Hello,

We run visitor desks in hospitals, banks and council offices, and we own and repair everything in them. We want a reception and guide robot: a wheeled figure with a face and arms that greets people, talks with them, shows menus on a large portrait touch screen, reads visitor cards, prints queue tickets and leads guests to a room. We would take 100 a year and can pay about €9,000 each.

It works indoors on polished floors and should manage 0.6 m/s. It meets 1:12 ramps and must stay put on them without power. Doors and lifts limit it to 700 mm wide, 750 mm long and 1,650 mm tall, and our vans to 60 kg. It runs on 24 V at 75 W on average, lasts six hours on a charge, and recharges without staff.

Our halls have stairs and children. The robot must stop before a stair edge and when it touches someone, and anybody must be able to stop it by hand. All its wheels should stay down under a 50 N push at shoulder height. A hand should take 100 N downward; screen and head should take a 30 N push. The face should turn 40 degrees each way toward a speaker and nod 10 degrees each way.

A guest in a wheelchair must reach the whole picture, so none of it may lie above 1,300 mm. We stock the touch displays: 320 x 550 mm, with a VESA 100 mount (four M4 on a 100 mm square). Our ticket rolls are 57 mm wide and 50 mm in diameter.

Our technicians work on site with hand tools. One of them must be able to change the battery while the robot stands.

I take it that you have the usual workshop and suppliers: castings, mouldings, extrusions, machining, sheet metal, welding, printing, rubber, painting, wiring and electronics.

Regards,
Head of equipment

---

**What the halls ask of it**

I plan for 54 kg. On a 1:12 ramp that pulls back with 54 × 9.81 / 12 = 44 N. The other loads are people: 50 N at the shoulders, 100 N on a hand, 30 N on screen or head. None is large, but the figure is tall on a base that must pass doors, so stability matters more than strength.

**Wheels that grip at the foot of a ramp**

Two driven wheels on the centre line turn the robot on the spot. If they were fixed rigidly among four castors, they would hang about 7 mm clear at the foot of a ramp (169 × 169 / 338 / 12). So each wheel runs on two 12 mm guide rods with 10 mm of travel down and 8 mm up. Its two springs of 1.3 N/mm are squeezed by 28 mm and press with 73 N; with the unit's own weight a tyre bears about 105 N.

Sprung wheels can't steady the body. Two castors on the centre line would leave sideways tilt to the springs, so I use four, 238 mm out, as far as they can swivel inside the bumper.

A geared motor with a belt would cost more pieces and room than a hub motor. The ramp needs 44 × 0.07 / 2 = 1.5 N m a wheel, and the hub motor is rated at 4.5. At 95 rpm its 140 mm tyre runs at 0.70 m/s. Four screws release it for exchange. Spring-applied brakes of 3 N m hold 2 × 3 / 0.07 = 86 N without power, nearly twice the ramp's pull.

**Stopping for stairs and people**

A lidar looks out through a 40 mm slot in the skirt. One depth camera looks ahead, and another behind the screen's foot looks down for feet and stair edges. Eight drop sensors flank the castors. When the robot starts backward, the rear ones meet an edge about 50 mm before a castor that hasn't yet swung round. From 0.3 m/s, braking at 1.6 m/s² takes 28 mm, which leaves only 0.07 s to react. Where the edge runs aslant, the lead shrinks to 23 mm. So 0.1 m/s is the limit backward: 3 mm of braking leaves 0.2 s. Forward, the drop sensors lead by 88 mm but braking from 0.6 m/s takes 113 mm. Just after backing, with the castors not yet swung round, an edge aslant cuts that lead to 12 mm. So the robot drives forward only while the floor camera sees clear floor.

The bumper band hangs on four rubber mounts and squeezes ribbon switches against the steel base plate's rim. One stop button sits between the shoulder blades. With that one alone, someone in front would have to reach round the robot, so a second sits in a printed box bonded to the screen's side, 1,075 mm up and so within the height of the picture. Each button has two contacts, wired in series with the other button's. Each of these two pairs drops its own drive relay, and the relays are in series, so one welded relay doesn't keep the motors live.

**A steel mast inside loose covers**

Load-bearing covers would save a frame, but then a cracked cover would take the robot apart. I use a welded mast of two 30 x 30 x 2 mm steel tubes, and the covers carry only themselves and the small fittings on them. A 50 N push at 1,118 mm bends the tubes with 50 × 865 = 43,000 N mm; over 2 × 1,800 mm³ that is 12 MPa. The mast stands on aluminium decks above the base plate. The 4.8 kg battery lies flat below them, where its weight helps most.

**The screen within a seated reach**

The display's centre is 886 mm up and leans back 19 degrees, so the picture ends at about 1,142 mm. A screen set into the chest would need a much deeper body. Instead a single square tube carries it from the mast through a 48 x 98 mm window in the front cover. The tube's 40 x 90 mm heel passes that window, so the whole screen comes off forward.

**Arms that only hold up**

Jointed arms would need at least two drives each, with their wiring and pinch points, and nothing in the brief needs them. The price settles it: the arms are fixed. Each has a bent 20 x 2 mm steel tube as its core. At the elbow, 100 N on the fingertips gives 100 × 295 / 464 = 64 MPa. Nylon half shells clamp round the tube.

**Turning the face**

A servo directly under the head would take every push in its own bearing and leave no way for cables. I put it beside the neck, where a 30-tooth pinion drives a 60-tooth wheel on a hollow shaft. Two 6804 bearings 30 mm apart carry the shaft. A 30 N push on the crown loads the upper one with about 30 + 30 × 351 / 30 = 380 N. Starting to turn needs about 1.4 kg × 0.1² × 5 rad/s² = 0.07 N m; the axis gives 1.9 N m rated.

For the nod, a like servo drives the head frame directly from one leg of a steel yoke, and a 626 bearing carries the other side. Holding the head at 15 degrees takes 1.4 × 9.81 × 0.068 × sin 15° = 0.24 N m against 1 N m rated. Pins in slots stop both axes six to seven degrees beyond their working range.

**Covers at a hundred a year**

Injection tools for covers this large would have to be paid off by too few robots. Skirt, torso, lower shell and band are therefore thermoformed in ABS, 3 mm thick, trimmed and painted. The skirt narrows to a waist and widens again, so one piece would lock on its tool. Skirt and torso are split at the sides, and each half draws off forward or backward.

The two head halves are smaller and are moulded. Hands, arm shells, printer housing and other sculpted pieces are sintered in PA12 without tools. The ribs behind the covers are printed in ABS. Most metal pieces are laser-cut, bent, turned or milled.

**Power and cables**

The 24 V, 25 Ah pack holds 600 Wh. Its 35 cells of 5 Ah, 21.5 mm thick, lie two deep (43 mm) in a case 48 mm high. Three converters supply computers, sensors and servos. Cables rise through grommets in both decks and up the back of the mast. Three leads pass through the neck's 14 mm bore. Loops stay free at the wheels, the printer door and the neck.

**Building it and opening it again**

Base plate, castors and wheel units come first, then decks, mast, electronics, neck, head and arms. The ribs are screwed to the mast, and the front skirt and front torso are bonded to them in place, so welding errors don't reach the visible gaps. The rear covers follow in the same way, and the battery slides in last.

For service, two screws free the battery door, and the pack slides out backward from the standing robot. Four screws open the rear hatch, and four hold the rear torso.

**Against the brief**

The wider stance with its ballast, the touch switches on screen and hands, and the dock aren't yet in the model that follows, and they hold up its release. The driving limits above are still to be programmed in the base controller and the navigation computer.

- Size: met as drawn, before the band is widened. 598 mm wide, about 657 mm long from screen edge to charging contacts, 1,500 mm tall, against 700, 750 and 1,650.
- Mass: about 54 kg planned against 60, without the leads. The 6 kg left must cover them, the wider base, the touch switches and the ballast; to be weighed.
- Speed, ramp and holding without power: met by calculation. Grip on polished floor is to be tested with the ballast in, which loads the castors but not the sprung tyres.
- Six hours: met by calculation with a new pack, 600 / 75 = 8 h. One aged to 80 % gives 600 × 0.8 / 75 = 6.4 h, but falls short above 80 W, so that isn't shown yet. The draw is to be tested, and sets when a pack must be changed. A 20 Ah pack would be about 1 kg lighter, but aged it would last only 5.1 h.
- Recharging without staff: missed. The robot has contacts and a receiver for a dock, but the dock itself, with its contacts, 150 W supply and infrared beacon, is still to be designed, and charging is slow. At 150 W, less 58 W of standing load, a full charge takes 600 / 92 = 6.5 hours.
- Stair edges: to be tested, above all the reaction time backward. Forward, the floor camera's sight and delay are to be worked out too.
- Stopping on touch: missed at the front. The screen's lower edge stands 47 mm beyond the band, and the hands overhang it as well. Neither has a switch; only the sensors guard them. Both need padded ribbon switches, at their sides too for turns on the spot, that stop the drive as the band's do; their shape, padding and leads are to be worked out. In such a turn the front stop button sweeps 8 mm beyond the band too. Braking from 0.6 m/s still takes 113 mm, so the force on a child's head is to be tested; if it is too high, the robot must go slower near people. The band should trip at 20 to 70 N, and up to 140 N at its lowest edge; this is an estimate to be tested.
- Stop by hand: met from behind, from the side and from the front, with two buttons in series. The two brakes slow 54 kg at 1.6 m/s², close to where the rear castors begin to lift, so normal braking is held to the same; to be tested. Down a ramp only (86 − 44) / 54 = 0.8 m/s² is left, and a stop from 0.6 m/s takes about 230 mm; a safe speed there is to be worked out.
- 50 N at the shoulders: missed. The castors bear 530 − 210 = 320 N, so two lift at 320 × 0.158 / 1.118 = 45 N from the side, and at about 40 N with the castors swivelled in. From behind, with the centre of mass an estimated 25 mm ahead of the axle, it takes only (320 × 0.169 − 530 × 0.025) / 1.118 = 37 N. A 30 N push on the crown lifts two castors as well, from behind and, with the castors swivelled in, from the side. That is the price of a narrow base with sprung wheels. So the castors and their drop sensors must move out under a wider band and ballast go in low, within 700 mm and 60 kg. Both are to be worked out, with the wheels' droop at ramps, until neither 50 N nor a brake stop lifts a castor.
- 100 N on a hand: met in the steel core, 64 MPa against a yield of 235; the nylon hand is to be tested.
- 30 N on the screen: met by calculation; at the lower edge, the worst place, it adds 30 × 350 / 1,800 = 6 MPa in the screen's tube, of the same steel. On the crown it makes 5.7 N m, more than the tilt servo's 3.2 N m peak, so the head gives way to its stop. That overload is still open: the servo's gears are to be tested for it, and unless they stand it, a slipping clutch must go between servo and head frame.
- Face movement: met, 45 degrees each way and 15 degrees of nod each way.
- Picture height, VESA 100, display size and ticket rolls: met, with 1,142 mm against 1,300, a 321 x 551 mm pocket and an 80 mm tray for the 57 x 50 roll. The display's depth of 17 mm, its sockets and six M3 holes in its back are assumed; the buyer must confirm them.
- Card reading: a reader sits behind the printer door; its range is to be tested.
- Talking and leading: the devices are in the model; their software is still to be written.
- Battery change and hand tools: met, though a new skirt or torso half has to be bonded to its ribs on the robot.
- Price: not costed; to be worked out against €9,000 before release. Fixed arms, hub motors and formed covers serve it.

design.py (build123d, millimetres) builds the pieces and their assembly, and ends with product, the parts list, where each made piece names the folder of its shop programs. Its other words: bodies: what moves as one, the first standing still; joins: how the copies of a body hold; joints: a tree, each at 0 in the pose drawn; stops: copies that meet at the end of a range; couples: gears, screws, belts and cables; rolls: how it runs on the floor; springs: their two ends; cables: drawn only; order: each copy with the way it comes from, and how far; show: about six seconds of the product at work; along: threaded on before the wire is fixed; carries: the load of its use; yearly: how many are made in a year; spec: the ratings, loads, sizes and flows of such a product; drives: what moves each axis. Part 1 of 4:

FILE: design.py
"""Reception and guide robot: a wheeled humanoid that holds a portrait touch screen. It faces -y; its left is +x."""
import functools
import math

from build123d import *


SIDES = (1, -1)  # left, right
UP, DOWN, FRONT, REAR, LEFT, RIGHT = (0, 0, 1), (0, 0, -1), (0, -1, 0), (0, 1, 0), (1, 0, 0), (-1, 0, 0)
CLEAR = {2.2: 2.7, 2.9: 3.4, 3: 3.4, 4: 4.5, 5: 5.5, 6: 6.6, 8: 9}  # clearance hole by screw
PILOT = {2.2: 1.7, 2.9: 2.3}  # pilot hole by tapping screw
INSERT_D, INSERT_L = 5, 8  # M4 heat-set insert
FAR = 2000

# Body shells
WALL, SEAM, BOND = 3, 1, 0.1  # shell wall, gap between shells, glue line
BELL = [(303, 60), (296, 104), (284, 160), (271, 203), (256, 243), (227, 300), (186, 365), (149, 430), (127, 490), (118, 555), (120, 610), (129, 659), (140, 700)]  # radius, z
TORSO = [(118, 118, 585), (120, 120, 610), (129, 129, 659), (146, 146, 720), (153, 153, 770), (146, 146, 812), (124, 122, 852), (96, 92, 892), (81, 76, 935),
         (91, 79, 978), (113, 88, 1015), (142, 98, 1048), (165, 104, 1080), (175, 104, 1120), (169, 95, 1160), (152, 82, 1190), (128, 68, 1212), (102, 55, 1227), (76, 42, 1237)]  # half width, half depth, z
COLLAR = [(167, 91, 1156), (159, 85, 1174), (146, 77, 1190), (127, 68, 1203), (102, 58, 1210), (70, 47, 1212), (36, 36, 1213)]  # the same
BAND_Z, BAND_TOP, BAND_R, BAND_DRAFT, BAND_ROUND, BAND_OPENING = 17, 104, 299, 3, 12, 504
SLOT_Z, SLOT_TOP, SLOT_ROUND = 203, 243, 7  # the lidar looks out between these heights
HEM_FRONT, HEM_Z, HEM_HALF = 613, 659, 129  # the vest's hem dips at the front
NECKLINE_Z, NECKLINE_FRONT, NECKLINE_HALF = 1226, 1170, 94
SHOULDER_X, SHOULDER_Z = 158, 1118
CAMERA_PORT = (116, 36, 340, -168)  # width, height, z, y of the pane
CAMERA_RIM = (2.5, 3)  # width and height of the rim round its pane
SONAR_PORT = (70, 30, 281, -216)
SIDE_SONAR_Z, SIDE_SONAR_TURN, SIDE_SONAR_D = 556, 49, 12

# Screen, in its own frame: x across, y up its face, z toward the guest
SCREEN_W, SCREEN_H, SCREEN_T, SCREEN_CORNER, SCREEN_EDGE = 338, 568, 20, 12, 3
SCREEN_Y, SCREEN_Z, SCREEN_LEAN = -254, 886, 19
BEZEL_BORDER, BEZEL_LIP, BEZEL_CORNER, PANEL_W, PANEL_H, PANEL_PLAY, BACK_T = 13, 3, 5.5, 320, 550, 0.5, 2
POD_W, POD_DEEP, POD_FOOT, POD_ROUND = 132, 54, 30, 7  # camera housing
POD_SIDE = [(0.3, 1), (18, 1), (48, 14), (55, 34), (52, POD_DEEP)]  # height over the screen, depth behind its face
MIC_PITCH, MIC_RISE, POD_LENS_D = 36, 9, 14

# Printer housing, in a frame like the screen's
PRINTER_Y, PRINTER_Z, PRINTER_LEAN = -159, 449, 20
FASCIA = [(128, 136, 0, 0, 10), (188, 176, 22, -60, 14)]  # width, height, shift up, z, corner radius
DOOR_W, DOOR_H, DOOR_GAP, KNUCKLE_R, KNUCKLE_W, SLIT_W, SLIT_H, SLIT_RISE = 104, 112, 0.6, 6, 8, 66, 3, 34

# Arms
ARM_X, ELBOW_Z, ARM_WALL = 212, 895, 2.5
UPPER_ARM = [((159, 1067), (159, 1183), 45), ((165, 1068), (187, 1166), 42), ((171, 1062), (213, 1133), 38), ((175, 1050), (231, 1082), 35),
             ((180, 1015), (240, 1024), 32), ((183, 970), (241, 972), 31), ((187, 918), (236, 918), 28)]  # inner x z, outer x z, half depth
FOREARM_Y, FOREARM_L, FOREARM_H, FOREARM_W, FOREARM_ROUND, FOREARM_FULL = -88, 304, 86, 62, 12, 3
HAND_X, HAND_Z = 203, 891
HAND = [(-188, 46, 72), (-215, 49, 76), (-243, 50, 78), (-265, 48, 74), (-281, 40, 63), (-291, 27, 44), (-295, 12, 22)]  # y, width, height

# Head, about its own centre
HEAD_Z, HEAD_R, HEAD_WALL, CROWN_PROUD = 1378, 121, 2.5, 0.8
NECK_D, NECK_BALL_R, NECK_TOP, NECK_OPENING, NECK_BLEND = 80, 57, 1291, (88, 132), 12
HAIRLINE = [(0, 31), (10, 33), (20, 37), (30, 40), (36, 39), (39, 33), (44, 29), (56, 29), (76, 34), (100, 37), (130, 33), (180, 28),
            (230, 33), (260, 38), (280, 37), (303, 33), (330, 29), (347, 28)]  # degrees from the nose toward the left ear, degrees up
EYE_TURN, EYE_RISE, EYE_TAPER, IRIS_Z, PUPIL_D = 21, 6, 26, 117, 37
IRIS = [(0, 28), (17, 22), (28, 3), (29, -16), (18, -26), (0, -28)]  # half of the outline
MOUTH_W, MOUTH_CORNER, MOUTH_TOP, MOUTH_BOTTOM = 60, -49, -54, -63
EAR_X, EAR_D, EAR_H, EAR_DISC_D, EAR_DOME = 101, 132, 15, 106, 7
BROW_CAMERA_Z, BROW_CAMERA_D = 72, 9

# Chassis and wheel suspension
WHEEL_D, WHEEL_W, RIM_D, TRACK, AXLE_D, AXLE_FLATS, BRAKE_D, BRAKE_T = 140, 45, 112, 380, 15, 13, 64, 8
CASTOR_D, CASTOR_H, CASTOR_TRAIL, CASTOR_PITCH, CASTOR_SWEEP = 50, 70, 23, 48, 102
CASTOR_R, CASTOR_TURNS = 238, (128, 36)  # degrees each way from the front: as far out as they can swivel inside the band
PLATE_T, BASE_D, LOWER_DECK_D, UPPER_DECK_D = 4, 578, 524, 498  # the base plate's rim backs the bumper switches
POST_D, POST_L, PILLAR_D = 16, 92, 25
ROD_D, ROD_X, ROD_Y, ROD_HOLE, BUMP, DROOP = 12, 142, 52, 7, 8, 10  # the rods' M6 screws float 0.5 each way
BUSH_D, BUSH_L, BUSH_SEAT, BUSH_FLOOR, ROD_WAY = 21, 57, 21.02, 3, 14  # 21 H7 seat for an LM12LUU ball bush
CARRIER_W, CARRIER_L, CARRIER_WING, CARRIER_BOSS, CLAMP_T, CLAMP_NIP, CLAMP_PITCH = 32, 136, 32, 44, 6, 0.1, (18, 30)
AXLE_SLOT, CARRIER_TAPS = AXLE_D + 0.05, {5: 15, 8: 23}  # depth by thread
PAD_D, PAD_T, BUFFER_D, BUFFER_H, BUFFER_STUD = 26, 2, 30, 40, 20
SPRING_WIRE, SPRING_D, SPRING_COILS, SPRING_FREE = 2, 27, 8, 76  # 1.3 N/mm: each tyre bears 105 N on the level and 85 N at the foot of a 1:12 ramp
BATTERY, BATTERY_Y, BATTERY_Z, BATTERY_PLAY, BATTERY_SOCKET = (170, 280, 48), 95, 106, 1.5, (-60, 34, 3)  # socket: x, height, how proud
TRAY_T, TRAY_W, TRAY_L, TRAY_PITCH, HAT_FOOT = 1.5, 128, 276, (152, 240), 20
STRAP_W, STRAP_PITCH, STRAP_YS, FELT = 30, (198, 16), (32, 195), (28, 2)  # felt pad: side, free thickness
BAY_W, BAY_TOP, BAY_ANGLE, BAY_SEAT, FOAM, FOAM_GAP = 236, 162, (105, 255), 4, (50, 30, 6), 4  # the battery door squeezes its foam by a third
BELLY_PLATE, BELLY_OPENING, BELLY_PITCH, BELLY_Y = (150, 114), (120, 110), (136, 80), -190
DRIVER, DRIVER_Y, CONVERTER, CONVERTER_R, CONVERTER_TURNS = (130, 97, 31), -126, (74, 44, 22), 200, (-138, 138, -52)
CONTROLLER, CONTROLLER_Y, COMPUTER, COMPUTER_X, COMPUTER_Y, CASE_EAR = (150, 70, 20), 165, (110, 110, 38), 156, -15, 10
LIDAR_Y, LIDAR_BASE, LIDAR_CAP, LIDAR_PITCH, LIDAR_PLATE, LIDAR_PLATE_PITCH = -212, (56, 56, 28), (50, 70), 43, (92, 60), 76
DROP_R, DROP_FLANK, DROP_PITCH, DROP_LEAD, DROP_WINDOW = 276, 15, 28, 20, 26  # a sensor stands so many degrees to each side of every castor
BAND_POST_R, BAND_TURNS = 266, (0, 90, 180, 270)
MOUNT_D, MOUNT_H, MOUNT_THREAD, MOUNT_PLATE, MOUNT_STUD, MOUNT_TAP = 15, 15, 4, 1.5, 10, 4  # the band's rubber mounts
RIBBON_L, RIBBON_W, RIBBON_T = 430, 14, 4  # a ribbon switch lines each quarter of the band
REAR_SENSOR_Z, REAR_SONAR_TURN = 224, 25
GROMMET_X, GROMMET_Y, GROMMET_HOLE, MAST_HOLE, LEAD_HOLE = 104, 76, 44, 20, 12
FLOOR_OPENING = (268, 180, 115, 30)  # in the slot's floor: width, depth, y, corner radius
CONTACT_Z, CONTACT_PITCH, CONTACT_SIZE, CONTACT_SCREWS, CONTACT_Y, CONTACT_LEAD, CONTACT_NOTCH = 62, 26, (72, 12, 2), 60, 307, 6, (20, 12)

# Mast and shell fixings
TUBE, TUBE_WALL, TUBE_CORNER, MAST_X, MAST_TOP = 30, 2, 4, 40, 1140
FOOT_W, FOOT_T, FOOT_PITCH = 150, 6, 120
MAST_PLATE, MAST_PITCH, CABLE_HOLE, HEEL = (100, 90), (20, 68), 25, (40, 90, 6)
FLANGE_X, FLANGE, FLANGE_PITCH, ARM_FLANGE_T = 120, (66, 48), (48, 30), 6
BAR_L, BAR_H, BAR_FRONT_X, BAR_REAR_X = 160, 25, 70, 14
SKIRT_BAR_Z, HIP_BAR_Z, CHEST_BAR_Z, RIB_H, SCREW_WELL, SHELL_WELL = 592, 770, 1066, 28, 8.5, 12
SEAM_FLANGE_W, SEAM_FLANGE_T, SEAM_PIN = 14, 5, (5, 16)
SKIRT_SEAM, TORSO_SEAM = (252, 280, 450, 635, HEM_Z), (HEM_Z, 680, 860, 1035, 1055)  # heights of a flange's foot, its pins and its top
ANGLE_T, ANGLE_W, ANGLE_FOOT, ANGLE_FRONT, ANGLE_REAR = 4, 30, 24, (92, -160, 275), (62, 195, 288)
SERVICE_PORT, SWITCH_X, SWITCH_HOLE, SWITCH_PANEL, SWITCH_DEPTH, JACK_X, RELEASE_X = (170, 38, 288, 198), 0, 23, 2, 25, -34, 34
HATCH = (150, 136, 404, 16)  # width, height, z, corner radius
HATCH_SCREWS, RAIL_TURN, RAIL_W = (352, 458), 18, 20
ARM_WINDOW, PRINTER_OPENING = (48, 98, 6), (106, 116, 449, 8)
SPEAKER_X, SPEAKER_Y, SPEAKER_W, SPEAKER_PITCH, GRILLE, GRILLE_PITCH = 32, -118, 52, 42, (34, 6), 12
STOP_Z, STOP_Y, STOP_SEAT_D, STOP_WELL, STOP_PANEL, STOP_HOLE = 1102, 109, 60, 46, 3, 22.3  # 22 mm panel hole to IEC 60947-5-1
FRONT_STOP_BOX, FRONT_STOP_WELL, FRONT_STOP_Y, FRONT_STOP_DUCT = (48, 64, 52), (38, 44), 200, 110  # beside the screen; the last is the x of its cable's duct
VESA, VESA_PLATE = 100, 130  # VESA 100
TIE_LEVELS, TIE_REACH, MAST_LOOM, ARM_LOOMS, DUCT, DUCT_L = (520, 700, 945), 150, 11.4, (4.6, 6.6), 16, 186  # a loom stands this far off its tube
BACK_SCREW_INSET, POD_SCREWS, LID_SCREWS, CAMERA_PITCH = 4.5, (45, -18), (57, 36), 25
BACK_WAY = 4.5  # the VESA screws place the display; the M3 screws of cover and camera housing pass freely through the screen's back
DISPLAY_SOCKETS, DISPLAY_SOCKETS_Y = (70, 30, 18), -175  # HDMI, USB and 12 V, facing up the screen's back
COVER, COVER_Y, COVER_PITCH, COVER_SEAT, COVER_NOTCH = (140, 204, 34), -172, (120, 176), 3, (20, 14)

# Ticket printer
PRINTER_W, PRINTER_TRAY_T, PRINTER_CHEEK, PRINTER_BACK, PRINTER_REACH, PRINTER_RISE, PRINTER_SCREWS = 80, 2, 72, 45, 97, 32, (50, 66)
ROLL_D, ROLL_W, ROLL_DROP, ROLL_REACH = 50, 57, 25, 50
SPINDLE_D, SPINDLE_L, SPINDLE_NECK, SPINDLE_GROOVE = 12, 91, 8, 3
DOOR_SWING, CATCH_RISE, DOOR_PIN, SLIT_FLARE = 91, 50, (5, 16), 5

# Arm cores
CORE_D, CORE_WALL, CORE_BEND, CORE_X, CORE_END = 20, 2, 40, 208, -240
WRIST_Y, WRIST_SCREW_Y, ARM_NIP = -192, -205, 0.3
UPPER_SADDLES, UPPER_SCREW_SPAN, FORE_SADDLES, FORE_SCREW_SPAN, ELBOW_SCREW_Y = (965, 1035), 32, (-60, -165), 40, 42

# Neck and head frame
TILT_Z, PAN_RANGE, TILT_RANGE, OVERRUN = 1310, 45, 15, 5
PAN_BEARING, TILT_BEARING = (20, 23.8, 32, 7), (6, 10.2, 19, 6)  # 6804, 626: bore, inner ring, outside, width
HOUSING_D, HOUSING_FLANGE_D, HOUSING_FLANGE_T, HOUSING_L, HOUSING_LIP, HOUSING_PITCH, RETAINER_T = 39, 64, 8, 40, 3, (24, 48), 4
HOUSING_FLOAT = 0.4  # each way in the neck plate, to set the mesh of the pan gears
SHAFT_BORE, SHAFT_STEP_D, SHAFT_FLANGE_D, SHAFT_FLANGE_T, SHAFT_Z, SHAFT_TOP, SHAFT_FLAT = 14, 26, 46, 6, 1110, 1278, 9.3
CLIP_GROOVE = (19, 1.3)  # DIN 471 20 x 1.2
MODULE, GEAR_TEETH, PINION_TEETH, BACKLASH, GEAR_TOP, GEAR_FACE, GEAR_HUB_D, SET_SCREW_Z = 1, 60, 30, 0.1, 1171, 6, 32, 1160.5
PAN_STOP_R, TILT_STOP_R, PAN_PIN, TILT_PIN, STOP_SLOT, PIN_FIT, PINION_BORE = 23, 16, (6, 24), (6, 10), 7, 5.98, 6.1
TILT_PIN_THREAD = (5, 9.5)  # ISO 7379 shoulder screw
SERVO, SERVO_NOSE, SERVO_SINK, SERVO_PITCH, HORN_Z, HORN_PCD = (40.4, 20, 36.7), 10.1, 26.7, (49.5, 10), 18, 14
HORN_D, HORN_PILOT = 20, (20.03, 2)  # the pinion is centred on the rim of the horn
YOKE_X, YOKE_W, YOKE_T, YOKE_PITCH, SLEEVE_FLOOR = 34, 36, 3, (32, 16), 3
IDLER_D, IDLER_T, IDLER_PITCH, IDLER_PIN_D, IDLER_JOURNAL, IDLER_SEAT, SPACER_D = 44, 12, 27, 9, 6.005, 18.99, 31.9
FRAME_T, FRAME_Y = 2, -55
FACE_BOSSES, CROWN_LUGS = ((-25, -34), (25, -34), (0, 24)), ((-22, 54), (22, 54))  # x, z from the head's centre
HEAD_SEAM, HEAD_DRAFT, EAR_SCREW_PITCH, EAR_GRIP, EAR_RIB, EAR_FLOOR, EAR_BORE, EAR_BOARD_Z = 0.4, 1, 56, 6, 4.4, 2.5, 100, 7
LIGHT_D, LIGHT_PITCH, LIGHT_PLUGS, BOARD_T, EYE_BOARD_Z, PUPIL_Z = 50, 20, (9, -9), 1.6, 108, 118.3

# Power board
POWER_BOARD, POWER_PITCH, POWER_Y, POWER_LIFT = (160, 90), (150, 74), 121, 10
SOCKETS = {"battery": (-72, -20), "wheels": (61, -24), "servos": (73, -20), "12 V": (-11, 18), "5 V": (-11, 10), "dock": (-62, 33), "jack": (-42, 33), "switch": (-18, 32),
           "stop": (12, 36), "front stop": (24, 36), "controller": (36.5, 36), "release": (58, 37), "left brake": (67, 28), "right brake": (67, 37)}
MAIN_FUSES, FUSE_PEG = [(-55, -26), (-30, -26)], 2.4  # each of these two holders stands on a peg


def frame(at, way, x=None):
    """A place whose z points along way."""
    return Plane(origin=at, x_dir=x, z_dir=way).location


def leaning(y, z, lean):
    return Pos(0, y, z) * Rot(90 - lean, 0, 0)


SCREEN = leaning(SCREEN_Y, SCREEN_Z, SCREEN_LEAN)
POD = SCREEN * Pos(0, SCREEN_H / 2)
PRINTER = leaning(PRINTER_Y, PRINTER_Z, PRINTER_LEAN)
HEAD = Pos(0, 0, HEAD_Z)
EYES = [Rot(0, 0, s * EYE_TURN) * Rot(90 - EYE_RISE, 0, 0) for s in SIDES]
MOUTH = Rot(90, 0, 0)
EARS = [frame((s * EAR_X, 0, 0), (s, 0, 0), REAR) for s in SIDES]


def grid(pitch_x, pitch_y, x=0, y=0):
    return [(x + a * pitch_x / 2, y + b * pitch_y / 2) for a in SIDES for b in SIDES]


def level(spots, z):
    return [(x, y, z) for x, y in spots]


def spot(place, *local):
    return tuple((place * Pos(*local)).position)


def round_base(r, turn, z=0):
    """A place r from the centre, turn degrees from the front toward the left, whose y points out."""
    return Rot(0, 0, turn + 180) * Pos(0, r, z)


def on_bell(z, turn):
    """A place on the skirt's skin, turn degrees from the front, whose z points out."""
    guide = Edge.make_spline([Vector(row) for row in BELL])
    point = guide.find_intersection_points(Axis((0, z, 0), LEFT))[0]
    slope = guide.tangent_at(point)
    return Rot(0, 0, turn) * frame((0, -point.X, z), (0, -slope.Y, -slope.X), LEFT)


AXLE_Z = WHEEL_D / 2
BASE_TOP = CASTOR_H + PLATE_T
RIBBON_Z = CASTOR_H + PLATE_T / 2
RIBBON_R = BAND_R - WALL - BOND - RIBBON_T / 2 - (BAND_TOP - RIBBON_Z) * math.tan(math.radians(BAND_DRAFT))
RIBBON_ARC = math.degrees(RIBBON_L / RIBBON_R)
LOWER_DECK_Z = BASE_TOP + POST_L
LOWER_TOP, UPPER_TOP, NECK_PLATE_TOP = LOWER_DECK_Z + PLATE_T, SLOT_TOP + PLATE_T, MAST_TOP + PLATE_T
PILLAR_L, BAND_POST_L = SLOT_TOP - LOWER_TOP, CASTOR_H - BAND_Z - WALL - MOUNT_H
CARRIER_Z = AXLE_Z - AXLE_FLATS / 2 + CLAMP_NIP
WING_Z = BASE_TOP + PAD_T + DROOP
CARRIER_TOP = WING_Z + CARRIER_WING
SPRING_L = LOWER_DECK_Z - CARRIER_TOP
MAST_Z = UPPER_TOP + FOOT_T
MAST_L, STUB_L = MAST_TOP - MAST_Z, FLANGE_X - PLATE_T - MAST_X - TUBE / 2
MAST_FACE = TUBE / 2 + PLATE_T
SCREEN_MOUNT = SCREEN * Pos(0, 0, -SCREEN_T - BACK_T - PLATE_T)
SCREEN_ARM_Z = SCREEN_MOUNT.position.Z
SCREEN_ARM_L = -SCREEN_MOUNT.position.Y - MAST_FACE - HEEL[2]
DUCT_Z = -SCREEN_T - BACK_T - DUCT / 2 - 1  # of the camera's cable, in the screen's frame
HOUSING_TOP = NECK_PLATE_TOP + HOUSING_FLANGE_T
BEARING_LEVELS = (HOUSING_TOP - HOUSING_L + HOUSING_LIP, HOUSING_TOP - PAN_BEARING[3])
SPACER_L = BEARING_LEVELS[1] - BEARING_LEVELS[0] - PAN_BEARING[3]
GEAR_CENTRES = MODULE * (GEAR_TEETH + PINION_TEETH) / 2
GEAR_H, PINION_H = GEAR_TOP - HOUSING_TOP, GEAR_TOP - NECK_PLATE_TOP - HORN_Z
BATTERY_FRONT, BATTERY_REAR = BATTERY_Y - BATTERY[1] / 2, BATTERY_Y + BATTERY[1] / 2
YOKE_Z = SHAFT_TOP + SLEEVE_FLOOR
FRAME_X = YOKE_X + HORN_Z
IDLER_PIN_L = HORN_Z - IDLER_T + TILT_BEARING[3]
HINGE_DROP = -DOOR_H / 2 + DOOR_GAP + KNUCKLE_R

POSTS = grid(200, 230) + [(s * 243, 0) for s in SIDES]
PILLARS = grid(FOOT_PITCH, FOOT_PITCH) + [(s * 190, 100) for s in SIDES]
RODS = grid(2 * ROD_X, 2 * ROD_Y)
CASTORS = [spot(round_base(CASTOR_R, s * turn), 0, 0, 0)[:2] for s in SIDES for turn in CASTOR_TURNS]
CASTOR_BOLTS = [bolt for x, y in CASTORS for bolt in grid(CASTOR_PITCH, CASTOR_PITCH, x, y)]
BAND_POSTS = [spot(round_base(BAND_POST_R, turn), 0, 0, 0)[:2] for turn in BAND_TURNS]
DROP_SENSORS = [round_base(DROP_R, s * (turn + flank), CASTOR_H) for s in SIDES for turn in CASTOR_TURNS for flank in (DROP_FLANK, -DROP_FLANK)]
BUMPER_SWITCHES = [round_base(0, turn + 45, RIBBON_Z) for turn in BAND_TURNS]
BAND_HOLES = [(spot(at, 0, 0, 0)[:2], DROP_WINDOW) for at in DROP_SENSORS] + [(at, CASTOR_SWEEP) for at in CASTORS] + [((0, 0), BAND_OPENING)]
BELLY_SCREWS, TRAY_SCREWS = grid(*BELLY_PITCH, 0, BELLY_Y), grid(*TRAY_PITCH, 0, BATTERY_Y)
STRAP_SCREWS = [at for y in STRAP_YS for at in grid(*STRAP_PITCH, 0, y)]
POWER_HOLES = grid(*POWER_PITCH) + [(0, s * POWER_PITCH[1] / 2) for s in SIDES]
POWER_STANDOFFS = [(x, POWER_Y + y) for x, y in POWER_HOLES]
COVER_SCREWS = grid(*COVER_PITCH, 0, COVER_Y)
FLOOR_STANDOFFS = [(s * x, y) for x, y in ((105, -85), (170, 150)) for s in SIDES]
GROMMETS = [(s * GROMMET_X, GROMMET_Y) for s in SIDES]
LIDAR_SCREWS = grid(LIDAR_PITCH, LIDAR_PITCH, 0, LIDAR_Y)
LIDAR_PLATE_SCREWS = [(s * LIDAR_PLATE_PITCH / 2, LIDAR_Y) for s in SIDES]
WALL_SCREWS = [(s * x, 15) for x in (90, 232) for s in SIDES]
SERVO_MIDDLE = SERVO_NOSE - SERVO[0] / 2
SERVO_SCREWS = grid(*SERVO_PITCH, SERVO_MIDDLE)
HORN_SCREWS = [tuple(at.position)[:2] for at in PolarLocations(HORN_PCD / 2, 4)]
BACK_SCREWS = [(s * (SCREEN_W / 2 - BACK_SCREW_INSET), y) for y in (-255, -85, 85, 255) for s in SIDES] + grid(180, SCREEN_H - 2 * BACK_SCREW_INSET)
UPPER_SCREWS = [(CORE_X + s * UPPER_SCREW_SPAN / 2, z) for z in UPPER_SADDLES for s in SIDES]
FORE_SCREWS = [(y, ELBOW_Z + s * FORE_SCREW_SPAN / 2) for y in FORE_SADDLES for s in SIDES] + [(ELBOW_SCREW_Y, ELBOW_Z)]

DRIVER_AT, CONTROLLER_AT = Pos(0, DRIVER_Y, UPPER_TOP), Pos(0, CONTROLLER_Y, LOWER_TOP)
CONVERTERS = [round_base(CONVERTER_R, turn, UPPER_TOP) * Rot(0, 0, 180) for turn in CONVERTER_TURNS]
COMPUTERS = [Pos(s * COMPUTER_X, COMPUTER_Y, UPPER_TOP) * Rot(0, 0, s * 90) for s in SIDES]
POWER = Pos(0, POWER_Y, UPPER_TOP + POWER_LIFT)
ANGLES = [Pos(s * x, y, UPPER_TOP) * Rot(0, 0, math.copysign(90, y)) for x, y, z in (ANGLE_FRONT, ANGLE_REAR) for s in SIDES]
BAY_ANGLES = [Pos(x, y, BASE_TOP) * Rot(0, 0, 90) for x, y in [(0, BATTERY_FRONT)] + [(s * BAY_ANGLE[0], BAY_ANGLE[1]) for s in SIDES]]  # the battery's stop, and the posts of its door
BAY_SCREWS = [spot(at, BAY_SEAT, 0, ANGLE_REAR[2] - UPPER_TOP) for at in BAY_ANGLES[1:]]
MAST_PLATES = [frame((0, -MAST_FACE, z), FRONT, LEFT) for z in (SCREEN_ARM_Z, PRINTER_Z)]  # their front faces
SIDE_SONARS = [on_bell(SIDE_SONAR_Z, s * SIDE_SONAR_TURN) for s in SIDES]
REAR_SENSORS = [on_bell(REAR_SENSOR_Z, 180 + turn) for turn in (-REAR_SONAR_TURN, REAR_SONAR_TURN, 0)]  # two sonars and the dock receiver
HATCH_SEATS = [on_bell(z, 180 + s * RAIL_TURN) for s in SIDES for z in HATCH_SCREWS]
CONTACTS = [frame((0, CONTACT_Y, CONTACT_Z + s * CONTACT_PITCH / 2), REAR, RIGHT) for s in SIDES]
SPEAKERS = [frame((s * SPEAKER_X, SPEAKER_Y, HIP_BAR_Z), REAR, RIGHT) for s in SIDES]
STOP = frame((0, STOP_Y, STOP_Z), REAR, UP)
FRONT_STOP = SCREEN * Pos(SCREEN_W / 2 + BOND + FRONT_STOP_BOX[0] / 2, FRONT_STOP_Y)
STOPS, FRONT_STOP_SCREWS = [STOP, FRONT_STOP], [(0, s * 27) for s in SIDES]
POD_LENS = frame((0, (POD_SIDE[1][0] + POD_SIDE[2][0]) / 2, -(POD_SIDE[1][1] + POD_SIDE[2][1]) / 2), (0, POD_SIDE[2][1] - POD_SIDE[1][1], POD_SIDE[2][0] - POD_SIDE[1][0]), LEFT)
PAN_SERVO = Pos(0, GEAR_CENTRES, NECK_PLATE_TOP)
TILT_SERVO = frame((YOKE_X, 0, TILT_Z), LEFT, DOWN)
IDLER = frame((-YOKE_X, 0, TILT_Z), RIGHT, UP)
LIGHTS = [HEAD * eye * Pos(0, 0, EYE_BOARD_Z - BOARD_T) for eye in EYES] + [HEAD * ear * Pos(0, 0, EAR_BOARD_Z) for ear in EARS]


def ear_holes(places, size):
    """Where the two screws of each flanged case stand."""
    return [spot(at, s * (size[0] + CASE_EAR) / 2, 0, 0)[:2] for at in places for s in SIDES]


CASE_SCREWS = ear_holes([DRIVER_AT], DRIVER) + ear_holes(CONVERTERS, CONVERTER)
DROP_SCREWS = [spot(at, s * DROP_PITCH / 2, 0, 0)[:2] for at in DROP_SENSORS for s in SIDES]
ANGLE_SCREWS, BAY_ANGLE_SCREWS = ([spot(at, -ANGLE_FOOT, s * ANGLE_W / 4, 0)[:2] for at in angles for s in SIDES] for angles in (ANGLES, BAY_ANGLES))


# ---------------------------------------------------------------- features and outer bodies

def rod(at, way, d, length):
    return Solid.make_cylinder(d / 2, length, Plane(at, z_dir=way))


def bosses(spots, way, d, length):
    add([rod(at, way, d, length) for at in spots])


def bores(spots, way, d, depth):
    add([rod(at, way, d, depth) for at in spots], mode=Mode.SUBTRACT)


def slab(x=(-FAR, FAR), y=(-FAR, FAR), z=(-FAR, FAR)):
    """A block between limits; a single number is a width about the middle."""
    spans = [sorted(s) if isinstance(s, tuple) else (-s / 2, s / 2) for s in (x, y, z)]
    return Solid.make_box(*(b - a for a, b in spans), Plane(tuple(a for a, b in spans)))


def port(w, h, z, y0, y1, r=None):
    """A rounded prism along y on the centre line; without r its ends are half round."""
    with BuildPart() as prism:
        with BuildSketch(Plane.XZ.offset(-y0)):
            with Locations((0, z)):
                RectangleRounded(w, h, r) if r else SlotOverall(w, h)
        extrude(amount=y0 - y1)
    return prism.part


def turned(*outline):
    """Revolves an outline of (radius, z) about z."""
    with BuildSketch(Plane.XZ) as half:
        Polygon(*outline, align=None)
    revolve(half.sketch.faces(), Axis.Z)


def ring(points):
    return Wire([Edge.make_spline(points, periodic=True, parameters=list(range(len(points) + 1)))])


def oval(plane, w, h, full, count=32):
    """A closed section: full is 2 for an ellipse, 4 for nearly square."""
    turns = [2 * math.pi * k / count for k in range(count)]
    reach = [(abs(math.cos(t)) ** full + abs(math.sin(t)) ** full) ** (-1 / full) for t in turns]
    return ring([plane.from_local_coords((w / 2 * r * math.cos(t), h / 2 * r * math.sin(t))) for t, r in zip(turns, reach)])


def sculpted(rows, wall, steps):
    """An upright body of elliptical sections, drawn in by wall square to its skin."""
    guide, sections = Edge.make_spline([Vector(row) for row in rows]), []
    for k in range(steps + 1):
        size, slope, points = guide @ (k / steps), guide % (k / steps), []
        for turn in range(0, 360, 15):
            c, s = math.cos(math.radians(turn)), math.sin(math.radians(turn))
            normal = Vector(-size.X * s, size.Y * c, 0).cross(Vector(slope.X * c, slope.Y * s, slope.Z)).normalized()
            points.append(Vector(size.X * c, size.Y * s, size.Z) - normal * wall)
        sections.append(ring([Vector(p.X, p.Y, points[0].Z) for p in points] if k in (0, steps) else points))
    return Solid.make_loft(sections)


@functools.cache
def torso(wall=0):
    return sculpted(TORSO, wall, 40)


@functools.cache
def bell(wall=0):
    """The skirt's outer body, drawn in by wall."""
    guide = Edge.make_spline([Vector(row) for row in BELL])
    points = [guide @ (k / 24) + (guide % (k / 24)).rotate(Axis.Z, 90) * wall for k in range(25)]
    with BuildPart() as body:
        with BuildSketch(Plane.XZ):
            with BuildLine():
                Spline(points)
                Polyline(points[-1], (0, points[-1].Y), (0, points[0].Y), points[0])
            make_face()
        revolve(axis=Axis.Z)
    return body.part


def lower_body(wall=0, bottom=BAND_TOP + SEAM):
    with BuildPart() as body:
        add(bell(wall) & slab(z=(bottom, SLOT_Z - wall)))
        fillet(body.edges().sort_by(Axis.Z)[-1], SLOT_ROUND - wall)
    return body.part


def band_body(wall=0, top=BAND_TOP):
    slope = math.tan(math.radians(BAND_DRAFT))
    with BuildPart() as body:
        turned((0, BAND_Z + wall), *[(BAND_R - wall + (z - BAND_TOP) * slope, z) for z in (BAND_Z + wall, top)], (0, top))
        fillet(body.edges().filter_by(GeomType.CIRCLE).sort_by(Axis.Z)[0], BAND_ROUND - wall)
    return body.part


def scoop_circle(half, low, high):
    """Centre height and radius of a trim line that dips from high at the sides to low in the middle."""
    radius = (half ** 2 + (high - low) ** 2) / (2 * (high - low))
    return low + radius, radius


def scoop(half, low, high, grow=0):
    z, radius = scoop_circle(half, low, high)
    return Solid.make_cylinder(radius + grow, BAND_R, Plane((0, 0, z), UP, FRONT))


def ball(r):
    """A sphere with its poles under the ears and its seam on the parting of the head."""
    return Solid.make_sphere(r, Plane((0, 0, 0), DOWN, LEFT), angle1=-90, angle2=90)


def hair(lift=0):
    """The cone from the head's centre through the hairline."""
    spread = [(math.radians(turn), 1 / math.tan(math.radians(rise + lift))) for turn, rise in HAIRLINE]
    lines = [[Vector(z * s * math.sin(t), -z * s * math.cos(t), z) for t, s in spread] for z in (HEAD_R / 4, HEAD_R + 5)]
    return Solid.make_loft([Wire([Edge.make_spline(line, periodic=True)]) for line in lines], ruled=True)


def cheeks(wall=0):
    """All that lies between the ears' flats, which have draft both ways from the seam."""
    end = EAR_X - wall - (HEAD_R + 5) * math.tan(math.radians(HEAD_DRAFT))
    half = [(end, -HEAD_R - 5), (EAR_X - wall, 0), (end, HEAD_R + 5)]
    with BuildPart() as prism:
        with BuildSketch():
            Polygon(*half, *[(-x, -y) for x, y in half], align=None)
        extrude(amount=HEAD_R + 5, both=True)
    return prism.part


def iris(grow=0):
    """The eye's seat along z, tapered so that the mould draws out of it to the front."""
    outline, taper = [Vector(x, y) for x, y in IRIS + [(-x, y) for x, y in IRIS[-2:0:-1]]], math.tan(math.radians(EYE_TAPER))
    lines = [[p + p.normalized() * (grow + up * taper) + Vector(0, 0, IRIS_Z + up) for p in outline] for up in (-6, 6)]
    return Solid.make_loft([Wire([Edge.make_spline(line, periodic=True)]) for line in lines], ruled=True)


def smile(grow=0):
    with BuildPart() as prism:
        with BuildSketch(Plane.XY.offset(HEAD_R / 2)):
            with BuildLine():
                half = MOUTH_W / 2 + grow
                top = ThreePointArc((-half, MOUTH_CORNER + 1 + grow), (0, MOUTH_TOP + grow), (half, MOUTH_CORNER + 1 + grow))
                low = ThreePointArc((-half, MOUTH_CORNER - 1 - grow), (0, MOUTH_BOTTOM - grow), (half, MOUTH_CORNER - 1 - grow))
                Line(top @ 0, low @ 0)
                Line(top @ 1, low @ 1)
            make_face()
        extrude(amount=HEAD_R, dir=UP)
    return prism.part


@functools.cache
def upper_arm(wall=0):
    """The left upper arm: its sections fan from the shoulder's face down to the elbow."""
    sections = []
    for (x0, z0), (x1, z1), deep in UPPER_ARM:
        inner, outer = Vector(x0, 0, z0), Vector(x1, 0, z1)
        way = (outer - inner).normalized()
        past = Vector(-0.5 if wall and not sections else 0, 0, 0)
        plane = Plane((inner + outer) / 2 + past, way, way.cross(Vector(REAR)))
        sections.append(Wire([Edge.make_ellipse((outer - inner).length / 2 - wall, deep - wall, plane)]))
    return Solid.make_loft(sections)


@functools.cache
def forearm(wall=0):
    """The left forearm: a long oval with flat cheeks and rounded edges."""
    r, flat, sections = FOREARM_ROUND - wall, FOREARM_W / 2 - FOREARM_ROUND, []
    edge = [(flat + r * math.sin(math.radians(a)), r * (1 - math.cos(math.radians(a)))) for a in (0, 20, 40, 60, 80)]
    half = [(flat * k / 7, 0) for k in (1, 3, 5)] + edge
    for x, drop in [(-x, drop) for x, drop in half[::-1]] + half:
        less = 2 * (wall + drop)
        sections.append(oval(Plane((ARM_X + x, FOREARM_Y, ELBOW_Z), REAR, LEFT), FOREARM_L - less, FOREARM_H - less, FOREARM_FULL))
    return Solid.make_loft(sections)


@functools.cache
def mitten(wall=0):
    """The left hand."""
    return Solid.make_loft([oval(Plane((HAND_X, y, HAND_Z), DOWN, FRONT), h - 2 * wall, w - 2 * wall, 3.5) for y, w, h in (HAND[:-1] if wall else HAND)])


def fascia_body(wall=0):
    with BuildPart() as body:
        for w, h, shift, z, r in FASCIA:
            with BuildSketch(Plane.XY.offset(z - wall)):
                with Locations((0, shift)):
                    RectangleRounded(w - 2 * wall, h - 2 * wall, r - wall)
        loft(ruled=True)
        if not wall:
            fillet(body.edges().group_by(Axis.Z)[-1], 4)
    return body.part


def pod_body():
    """The camera housing's outside, in the screen's frame with y from the screen's top edge."""
    behind = SCREEN_T + BACK_T
    with BuildPart() as body:
        with BuildSketch(Plane.YZ) as side:
            Polygon(*[(y, -deep) for y, deep in POD_SIDE], (-POD_FOOT, -POD_DEEP), (-POD_FOOT, -behind), (POD_SIDE[0][0], -behind), align=None)
            fillet([v for v in side.vertices() if v.X > MIC_RISE and v.Y > -POD_DEEP + 1], 12)
        extrude(amount=POD_W / 2, both=True)
        fillet([e for e in body.edges() if abs(e.center().X) > POD_W / 2 - 0.1 and e.center().Y > 1 and e.center().Z > -POD_DEEP + 1], POD_ROUND)
    return body.part


def punch(spots, d):
    """Round holes in the sketch in hand."""
    with Locations(*spots):
        Circle(d / 2, mode=Mode.SUBTRACT)


def folded(line, t, width):
    """Sheet of thickness t, bent at an inside radius of t along a middle line in x z."""
    with BuildSketch(Plane.XZ) as section:
        with BuildLine():
            FilletPolyline(*line, radius=1.5 * t)
        trace(line_width=t)
    extrude(section.sketch.faces(), amount=width / 2, both=True)


def sleeve(outer, inner, length, edge=0.0):
    with BuildPart() as part:
        with BuildSketch():
            Circle(outer / 2)
            Circle(inner / 2, mode=Mode.SUBTRACT)
        extrude(amount=length)
        if edge:
            chamfer(part.edges().filter_by(GeomType.CIRCLE), edge)
    return part.part


# ---------------------------------------------------------------- chassis

def make_base_plate():
    with BuildPart() as plate:
        with BuildSketch():
            Circle(BASE_D / 2)
            with GridLocations(TRACK, 0, 2, 1):
                RectangleRounded(WHEEL_W + 2 * BRAKE_T + 5, WHEEL_D + 16, 6, mode=Mode.SUBTRACT)
            with GridLocations(2 * ROD_X + 10, 0, 2, 1):
                RectangleRounded(CARRIER_W + 20, CARRIER_BOSS + 8, 4, mode=Mode.SUBTRACT)
            with GridLocations(2 * ROD_X - 42, 0, 2, 1):  # the motor leads rise here
                SlotOverall(48, 16, mode=Mode.SUBTRACT)
            with Locations((0, BELLY_Y)):
                RectangleRounded(*BELLY_OPENING, 8, mode=Mode.SUBTRACT)
            with Locations((0, BASE_D / 2)):  # the leads of the charge contacts go down here
                RectangleRounded(CONTACT_NOTCH[0], 2 * CONTACT_NOTCH[1], 4, mode=Mode.SUBTRACT)
            punch(POSTS + CASTOR_BOLTS, CLEAR[6])
            punch(RODS, ROD_HOLE)
            punch([spot(at, 0, -DROP_LEAD, 0)[:2] for at in DROP_SENSORS], LEAD_HOLE)
            punch(BAND_POSTS, CLEAR[4])
            punch(BELLY_SCREWS + TRAY_SCREWS + STRAP_SCREWS + BAY_ANGLE_SCREWS, 4)
            punch(DROP_SCREWS, 3)
        extrude(amount=PLATE_T)
    return plate.part


def make_belly_plate():
    """Covers the way to the lidar's screws."""
    return drilled_plate(*BELLY_PLATE, PLATE_T, (grid(*BELLY_PITCH), CLEAR[4]))


def make_lidar_plate():
    return drilled_plate(*LIDAR_PLATE, PLATE_T, (grid(LIDAR_PITCH, LIDAR_PITCH), CLEAR[3]), ([(x, 0) for x, y in LIDAR_PLATE_SCREWS], CLEAR[4]))


def make_lower_deck():
    with BuildPart() as deck:
        with BuildSketch():
            Circle(LOWER_DECK_D / 2)
            punch(GROMMETS, GROMMET_HOLE)
            punch(PILLARS, CLEAR[8])
            punch(POSTS, CLEAR[6])
            punch(RODS, ROD_HOLE)
            punch(FLOOR_STANDOFFS + LIDAR_PLATE_SCREWS + ear_holes([CONTROLLER_AT], CONTROLLER), 4)
            with Locations((0, LIDAR_Y)):
                RectangleRounded(LIDAR_BASE[0] + 2, LIDAR_BASE[1] + 2, 5, mode=Mode.SUBTRACT)
        extrude(amount=PLATE_T)
    return deck.part


def make_upper_deck():
    with BuildPart() as deck:
        with BuildSketch():
            Circle(UPPER_DECK_D / 2)
            punch(GROMMETS, GROMMET_HOLE)
            punch(PILLARS, CLEAR[8])
            punch(WALL_SCREWS + ANGLE_SCREWS + CASE_SCREWS + ear_holes(COMPUTERS, COMPUTER), 4)
            punch(POWER_STANDOFFS, 3)
        extrude(amount=PLATE_T)
    return deck.part


def tapped_post(d, length, thread):
    with BuildPart() as post:
        bosses([(0, 0, 0)], UP, d, length)
        chamfer(post.edges().filter_by(GeomType.CIRCLE), 0.5)
        bores([(0, 0, 0), (0, 0, length - 3 * thread)], UP, thread, 3 * thread)
    return post.part


def make_deck_post():
    return tapped_post(POST_D, POST_L, 6)


def make_band_post():
    return tapped_post(POST_D, BAND_POST_L, 4)


def make_pillar():
    return tapped_post(PILLAR_D, PILLAR_L, 8)


def make_guide_rod():
    return tapped_post(ROD_D, POST_L, 6)


def make_wheel_carrier():
    high, wing = CARRIER_TOP - CARRIER_Z, WING_Z - CARRIER_Z
    with BuildPart() as carrier:
        add(slab(CARRIER_L, CARRIER_W, (wing, high)))
        add(slab(CARRIER_BOSS, CARRIER_W, (0, wing)))
        add(slab(AXLE_SLOT, z=(0, AXLE_FLATS - CLAMP_NIP)), mode=Mode.SUBTRACT)
        bores([(s * ROD_Y, 0, 0) for s in SIDES], UP, ROD_WAY, high)
        bores([(s * ROD_Y, 0, wing + BUSH_FLOOR) for s in SIDES], UP, BUSH_SEAT, high)
        bores(level(grid(*CLAMP_PITCH[::-1]), 0), UP, 5, CARRIER_TAPS[5])
        bores([(0, 0, high)], DOWN, 8, CARRIER_TAPS[8])
        chamfer([e for e in carrier.edges().filter_by(GeomType.CIRCLE).group_by(Axis.Z)[-1] if e.radius > 5], 0.5)
    return carrier.part


def make_axle_clamp():
    with BuildPart() as clamp:
        with BuildSketch():
            RectangleRounded(CARRIER_W + 2, CARRIER_BOSS + 2, 3)
            punch(grid(*CLAMP_PITCH), CLEAR[5])
        extrude(amount=CLAMP_T)
    return clamp.part


def make_wheel_spring():
    return sleeve(SPRING_D, SPRING_D - 2 * SPRING_WIRE, SPRING_L)


def make_rebound_pad():
    return sleeve(PAD_D, ROD_WAY, PAD_T)


def channel(inner, t, left, right):
    """Middle line of a U with legs of these heights."""
    return [(-(inner + t) / 2, left), (-(inner + t) / 2, t / 2), ((inner + t) / 2, t / 2), ((inner + t) / 2, right)]


def hat(inner, high):
    """Middle line of a hat section that is high overall, with its feet on z = 0."""
    leg = (inner + TRAY_T) / 2
    half = [(leg, high - TRAY_T / 2), (leg, TRAY_T / 2), (leg + HAT_FOOT, TRAY_T / 2)]
    return [(-x, z) for x, z in half[::-1]] + half


TRAY_FOLD = hat(TRAY_W, BATTERY_Z - BASE_TOP)
STRAP_FOLD = hat(BATTERY[0] + 2 * BATTERY_PLAY, BATTERY_Z - BASE_TOP + BATTERY[2] + BATTERY_PLAY + TRAY_T)
ANGLE_FOLD = [(-ANGLE_FOOT - 8, ANGLE_T / 2), (-ANGLE_T / 2, ANGLE_T / 2), (-ANGLE_T / 2, ANGLE_REAR[2] - UPPER_TOP + 8)]
WALL_FOLD = [(-22, TRAY_T / 2), (-TRAY_T / 2, TRAY_T / 2), (-TRAY_T / 2, SLOT_TOP - SLOT_Z - SEAM)]


def make_battery_tray():
    """Lifts the battery over the band's rim, so that it slides out to the rear."""
    with BuildPart() as tray:
        folded(TRAY_FOLD, TRAY_T, TRAY_L)
        bores(level(grid(*TRAY_PITCH), 0), UP, CLEAR[4], TRAY_T)
    return tray.part


def make_battery_strap():
    with BuildPart() as strap:
        folded(STRAP_FOLD, TRAY_T, STRAP_W)
        bores(level(grid(*STRAP_PITCH), 0), UP, CLEAR[4], TRAY_T)
    return strap.part


def make_skirt_angle():
    with BuildPart() as angle:
        folded(ANGLE_FOLD, ANGLE_T, ANGLE_W)
        bores([(-ANGLE_FOOT, s * ANGLE_W / 4, 0) for s in SIDES], UP, CLEAR[4], ANGLE_T)
        bores([(0, 0, ANGLE_FRONT[2] - UPPER_TOP)], RIGHT, CLEAR[4], ANGLE_T)
        bores([(0, 0, ANGLE_REAR[2] - UPPER_TOP)], RIGHT, 4, ANGLE_T)
    return angle.part


def make_slot_wall():
    """Closes the lidar slot at the back; its ends follow the skirt."""
    top, foot, high = UPPER_DECK_D / 2 - 1, 266, WALL_FOLD[-1][1]
    with BuildPart() as wall:
        folded(WALL_FOLD, TRAY_T, 2 * foot)
        with BuildSketch(Plane.YZ):
            half = [(top, 0), (top, 5), (top + 6, 8), (foot, high)]
            Polygon(*half, *[(-y, z) for y, z in half[::-1]], align=None)
        extrude(amount=30, both=True, mode=Mode.INTERSECT)
        bores([(SEAM - y, x, 0) for x, y in WALL_SCREWS], UP, CLEAR[4], TRAY_T)
    return wall.part


def make_power_board():
    with BuildPart() as board:
        with BuildSketch():
            RectangleRounded(*POWER_BOARD, 3)
            punch(POWER_HOLES, 3.2)
            punch(MAIN_FUSES, FUSE_PEG)
        extrude(amount=BOARD_T)
    return board.part


def make_contact_block():
    w, h, t = CONTACT_SIZE
    with BuildPart() as block:
        add(port(w + 18, CONTACT_PITCH + h + 14, CONTACT_Z, BAND_R - 8, CONTACT_Y, 8))
        add(band_body(-BOND), mode=Mode.SUBTRACT)
        bores([spot(at, s * CONTACT_SCREWS / 2, 0, 0) for at in CONTACTS for s in SIDES], FRONT, PILOT[2.9], 20)
        bores([at.position for at in CONTACTS], FRONT, CONTACT_LEAD, 20)
    return block.part


def make_charge_contact():
    w, h, t = CONTACT_SIZE
    with BuildPart() as contact:
        with BuildSketch():
            SlotOverall(w, h)
            punch([(s * CONTACT_SCREWS / 2, 0) for s in SIDES], CLEAR[2.9])
        extrude(amount=t)
    return contact.part


# ---------------------------------------------------------------- mast

def square_tube(length):
    with BuildPart() as tube:
        with BuildSketch():
            RectangleRounded(TUBE, TUBE, TUBE_CORNER)
            RectangleRounded(TUBE - 2 * TUBE_WALL, TUBE - 2 * TUBE_WALL, TUBE_CORNER - TUBE_WALL, mode=Mode.SUBTRACT)
        extrude(amount=length)
    return tube.part


def drilled_plate(w, h, t, *holes):
    """A plate with round corners; holes are pairs of spots and diameter."""
    with BuildPart() as plate:
        with BuildSketch():
            RectangleRounded(w, h, 5)
            for spots, d in holes:
                punch(spots, d)
        extrude(amount=t)
    return plate.part


def make_mast_tube():
    return square_tube(MAST_L)


def make_shoulder_stub():
    return square_tube(STUB_L)


def make_mast_foot():
    return drilled_plate(FOOT_W, FOOT_W, FOOT_T, (grid(FOOT_PITCH, FOOT_PITCH), CLEAR[8]), ([(s * MAST_X, 0) for s in SIDES], 10))


def make_mast_plate():
    return drilled_plate(*MAST_PLATE, PLATE_T, (grid(*MAST_PITCH), CLEAR[6]), ([(0, 0)], MAST_HOLE))


def make_cross_bar():
    return drilled_plate(BAR_L, BAR_H, PLATE_T, ([(s * BAR_FRONT_X, 0) for s in SIDES], CLEAR[4]), ([(s * BAR_REAR_X, 0) for s in SIDES], 4))


def make_shoulder_flange():
    return drilled_plate(*FLANGE, PLATE_T, (grid(*FLANGE_PITCH), CLEAR[6]), ([(0, 0)], 10))


def servo_window():
    with Locations((SERVO_MIDDLE, 0)):
        RectangleRounded(SERVO[0] + 0.6, SERVO[1] + 0.6, 1, mode=Mode.SUBTRACT)
    punch(SERVO_SCREWS, 3)


COLLAR_LEGS = grid(132, 60)


def make_neck_plate():
    with BuildPart() as plate:
        with BuildSketch():
            with Locations((0, 13)):
                RectangleRounded(150, 106, 10)
            punch([(0, 0)], HOUSING_D + 2 * HOUSING_FLOAT)
            punch(grid(*HOUSING_PITCH), 4 + 2 * HOUSING_FLOAT)
            punch(COLLAR_LEGS, CLEAR[4])
            with Locations((0, GEAR_CENTRES)):
                servo_window()
        extrude(amount=PLATE_T)
    return plate.part


# ---------------------------------------------------------------- body shells

FRONT_HALF, REAR_HALF = (-FAR, -SEAM / 2), (SEAM / 2, FAR)  # skirt and torso have side seams, to come off their tools


def make_bumper_band():
    """Hangs on four rubber mounts. It gives where it is pushed, and squeezes a ribbon switch against the base plate's rim."""
    with BuildPart() as band:
        add(band_body())
        add(band_body(WALL, BAND_TOP + 1), mode=Mode.SUBTRACT)
        for at, d in BAND_HOLES:
            bores(level([at], BAND_Z), UP, d, BAND_ROUND)
        bores(level(BAND_POSTS, BAND_Z), UP, CLEAR[4], WALL)
        bores([at.position for at in CONTACTS], FRONT, CONTACT_LEAD, 20)
    return band.part


# The holes round the pillars are close, so that these take a kick on the shell.
FLOOR_HOLES = [((0, LIDAR_Y), LIDAR_CAP[0] + 3)] + [((x, y), PILLAR_D + 1) for x, y in PILLARS if y < 0 or abs(x) > FLOOR_OPENING[0] / 2]


def make_lower_shell():
    w, deep, y, r = FLOOR_OPENING
    with BuildPart() as shell:
        add(lower_body())
        add(lower_body(WALL, BAND_TOP), mode=Mode.SUBTRACT)
        with BuildSketch(Plane.XY.offset(SLOT_Z)):
            with Locations((0, y)):
                RectangleRounded(w, deep, r)
        extrude(amount=-WALL, mode=Mode.SUBTRACT)
        for at, d in FLOOR_HOLES:
            bores(level([at], SLOT_Z), DOWN, d, WALL)
        bores(level(FLOOR_STANDOFFS, SLOT_Z), DOWN, CLEAR[4], WALL)
        add(slab(BAY_W, REAR_HALF, (0, BAY_TOP)), mode=Mode.SUBTRACT)  # the battery's way out
    return shell.part


def make_battery_door():
    """Flush in the lower shell; its pad holds the battery against the stop."""
    foot, pad = BAND_TOP + SEAM, BATTERY_REAR + FOAM_GAP
    with BuildPart() as door:
        add(slab(BAY_W - 2 * SEAM, (pad, BAND_R), (foot, BAY_TOP - SEAM)) - bell(WALL))
        add(slab(FOAM[0], (pad, BAND_R), (foot, BATTERY_Z + (BATTERY[2] + FOAM[1]) / 2)) - slab(FOAM[0] - 2 * WALL, (pad + WALL, FAR)))
        add([slab((x - 8, x + 8), (BAY_ANGLE[1], BAND_R), (foot, z + 8)) for x, y, z in BAY_SCREWS])
        add(bell(), mode=Mode.INTERSECT)
        bores(BAY_SCREWS, REAR, SCREW_WELL, BAND_R)
        bores(BAY_SCREWS, FRONT, CLEAR[4], BAY_SEAT)
    return door.part


def screw_wells(*levels):
    """Where the rear shells' screws go in toward the cross bars."""
    return [(s * BAR_REAR_X, MAST_FACE + PLATE_T, z) for z in levels for s in SIDES]

def make_front_skirt():
    with BuildPart() as skirt:
        add(bell() & slab(y=FRONT_HALF, z=(SLOT_TOP, HEM_Z + 10)))
        add(bell(WALL), mode=Mode.SUBTRACT)
        add(scoop(HEM_HALF, HEM_FRONT, HEM_Z, SEAM / 2), mode=Mode.SUBTRACT)
        add([port(w, h, z, y, -BAND_R) for w, h, z, y in (CAMERA_PORT, SONAR_PORT)], mode=Mode.SUBTRACT)
        add(port(*PRINTER_OPENING[:3], 0, -BAND_R, PRINTER_OPENING[3]), mode=Mode.SUBTRACT)
        add([at * rod((0, 0, 5), DOWN, SIDE_SONAR_D, 15) for at in SIDE_SONARS], mode=Mode.SUBTRACT)
    return skirt.part


def make_rear_skirt():
    with BuildPart() as skirt:
        add(bell() & slab(y=REAR_HALF, z=(SLOT_Z + SEAM, HEM_Z - SEAM / 2)))
        add(bell(WALL), mode=Mode.SUBTRACT)
        add([port(*SERVICE_PORT[:3], 0, BAND_R), port(*HATCH[:3], 0, BAND_R, HATCH[3])], mode=Mode.SUBTRACT)
        bores(screw_wells(SKIRT_BAR_Z), REAR, SHELL_WELL, BAND_R)
        add([at * rod((0, 0, 5), DOWN, SIDE_SONAR_D, 15) for at in REAR_SENSORS], mode=Mode.SUBTRACT)
    return skirt.part


GRILLE_SLOTS = [(s * SPEAKER_X, HIP_BAR_Z + k * GRILLE_PITCH) for s in SIDES for k in (-1, 0, 1)]


def make_front_torso():
    with BuildPart() as shell:
        add(torso() & slab(2 * SHOULDER_X, FRONT_HALF, (HEM_FRONT - 10, NECKLINE_Z)))
        add(torso(WALL), mode=Mode.SUBTRACT)
        add(slab(z=(0, HEM_Z + 20)) - scoop(HEM_HALF, HEM_FRONT, HEM_Z, -SEAM / 2), mode=Mode.SUBTRACT)
        openings = [scoop(NECKLINE_HALF, NECKLINE_FRONT, NECKLINE_Z), port(*ARM_WINDOW[:2], SCREEN_ARM_Z, 0, -BAND_R, ARM_WINDOW[2])]
        add(openings + [Pos(x, 0) * port(*GRILLE, z, SPEAKER_Y, -BAND_R) for x, z in GRILLE_SLOTS], mode=Mode.SUBTRACT)
    return shell.part


def make_rear_torso():
    with BuildPart() as shell:
        add(torso() & slab(2 * SHOULDER_X, REAR_HALF, (HEM_Z + SEAM / 2, NECKLINE_Z)))
        add(torso(WALL), mode=Mode.SUBTRACT)
        bores(screw_wells(HIP_BAR_Z, CHEST_BAR_Z), REAR, SHELL_WELL, BAND_R)
        bores([(0, 0, STOP_Z)], REAR, STOP_WELL, BAND_R)
    return shell.part


SKIRT_SIDE = [(r, 0, z) for r, z in BELL]


def in_seam(rows, z, depth):
    """Half width and height of the spot that lies depth inside the glue line of a side seam."""
    guide = Edge.make_spline([Vector(row) for row in rows])
    point = Vector(guide.intersect(Plane.XY.offset(z)).vertex())
    slope = guide.tangent_at(point)
    return tuple(Vector(point.X, point.Z) + Vector(-slope.Z, slope.X).normalized() * (WALL + 2 * BOND + depth))[:2]


def seam_pins(rows, heights):
    return [in_seam(rows, z, SEAM_FLANGE_W / 2) for z in heights[1:-1]]


def seam_flange(rows, heights, arcs=16):
    """Bonded along each edge of a side seam. The flanges of front and rear shell meet face to face, and pins hold the edges flush."""
    low, high = heights[0] - SEAM_FLANGE_W, heights[-1] + SEAM_FLANGE_W
    sides = [[in_seam(rows, low + (high - low) * k / (2 * arcs), depth) for k in range(2 * arcs + 1)] for depth in (0, SEAM_FLANGE_W)]
    with BuildPart() as flange:
        with BuildSketch():
            with BuildLine():
                for side in sides:
                    for k in range(arcs):
                        ThreePointArc(side[2 * k:2 * k + 3])
                for end in (0, -1):
                    Line(sides[0][end], sides[1][end])
            make_face()
            with Locations((0, heights[0])):
                Rectangle(BAND_R, heights[-1] - heights[0], align=Align.MIN, mode=Mode.INTERSECT)
            punch(seam_pins(rows, heights), SEAM_PIN[0] + 2 * BOND)
        extrude(amount=SEAM_FLANGE_T)
    return flange.part


def make_skirt_flange():
    return seam_flange(SKIRT_SIDE, SKIRT_SEAM)


def make_torso_flange():
    """Its foot stands on the skirt's flange, and so sets the gap of the hem."""
    return seam_flange(TORSO, TORSO_SEAM)


def make_stop_seat():
    with BuildPart() as seat:
        bosses([STOP.position], FRONT, STOP_SEAT_D, 20)
        chamfer(seat.edges().sort_by(Axis.Y)[-1], 2)
        add(torso(-BOND), mode=Mode.SUBTRACT)
        bores([spot(STOP, 0, 0, -STOP_PANEL)], FRONT, STOP_WELL, 20)
        bores([STOP.position], FRONT, STOP_HOLE, STOP_PANEL)
    return seat.part
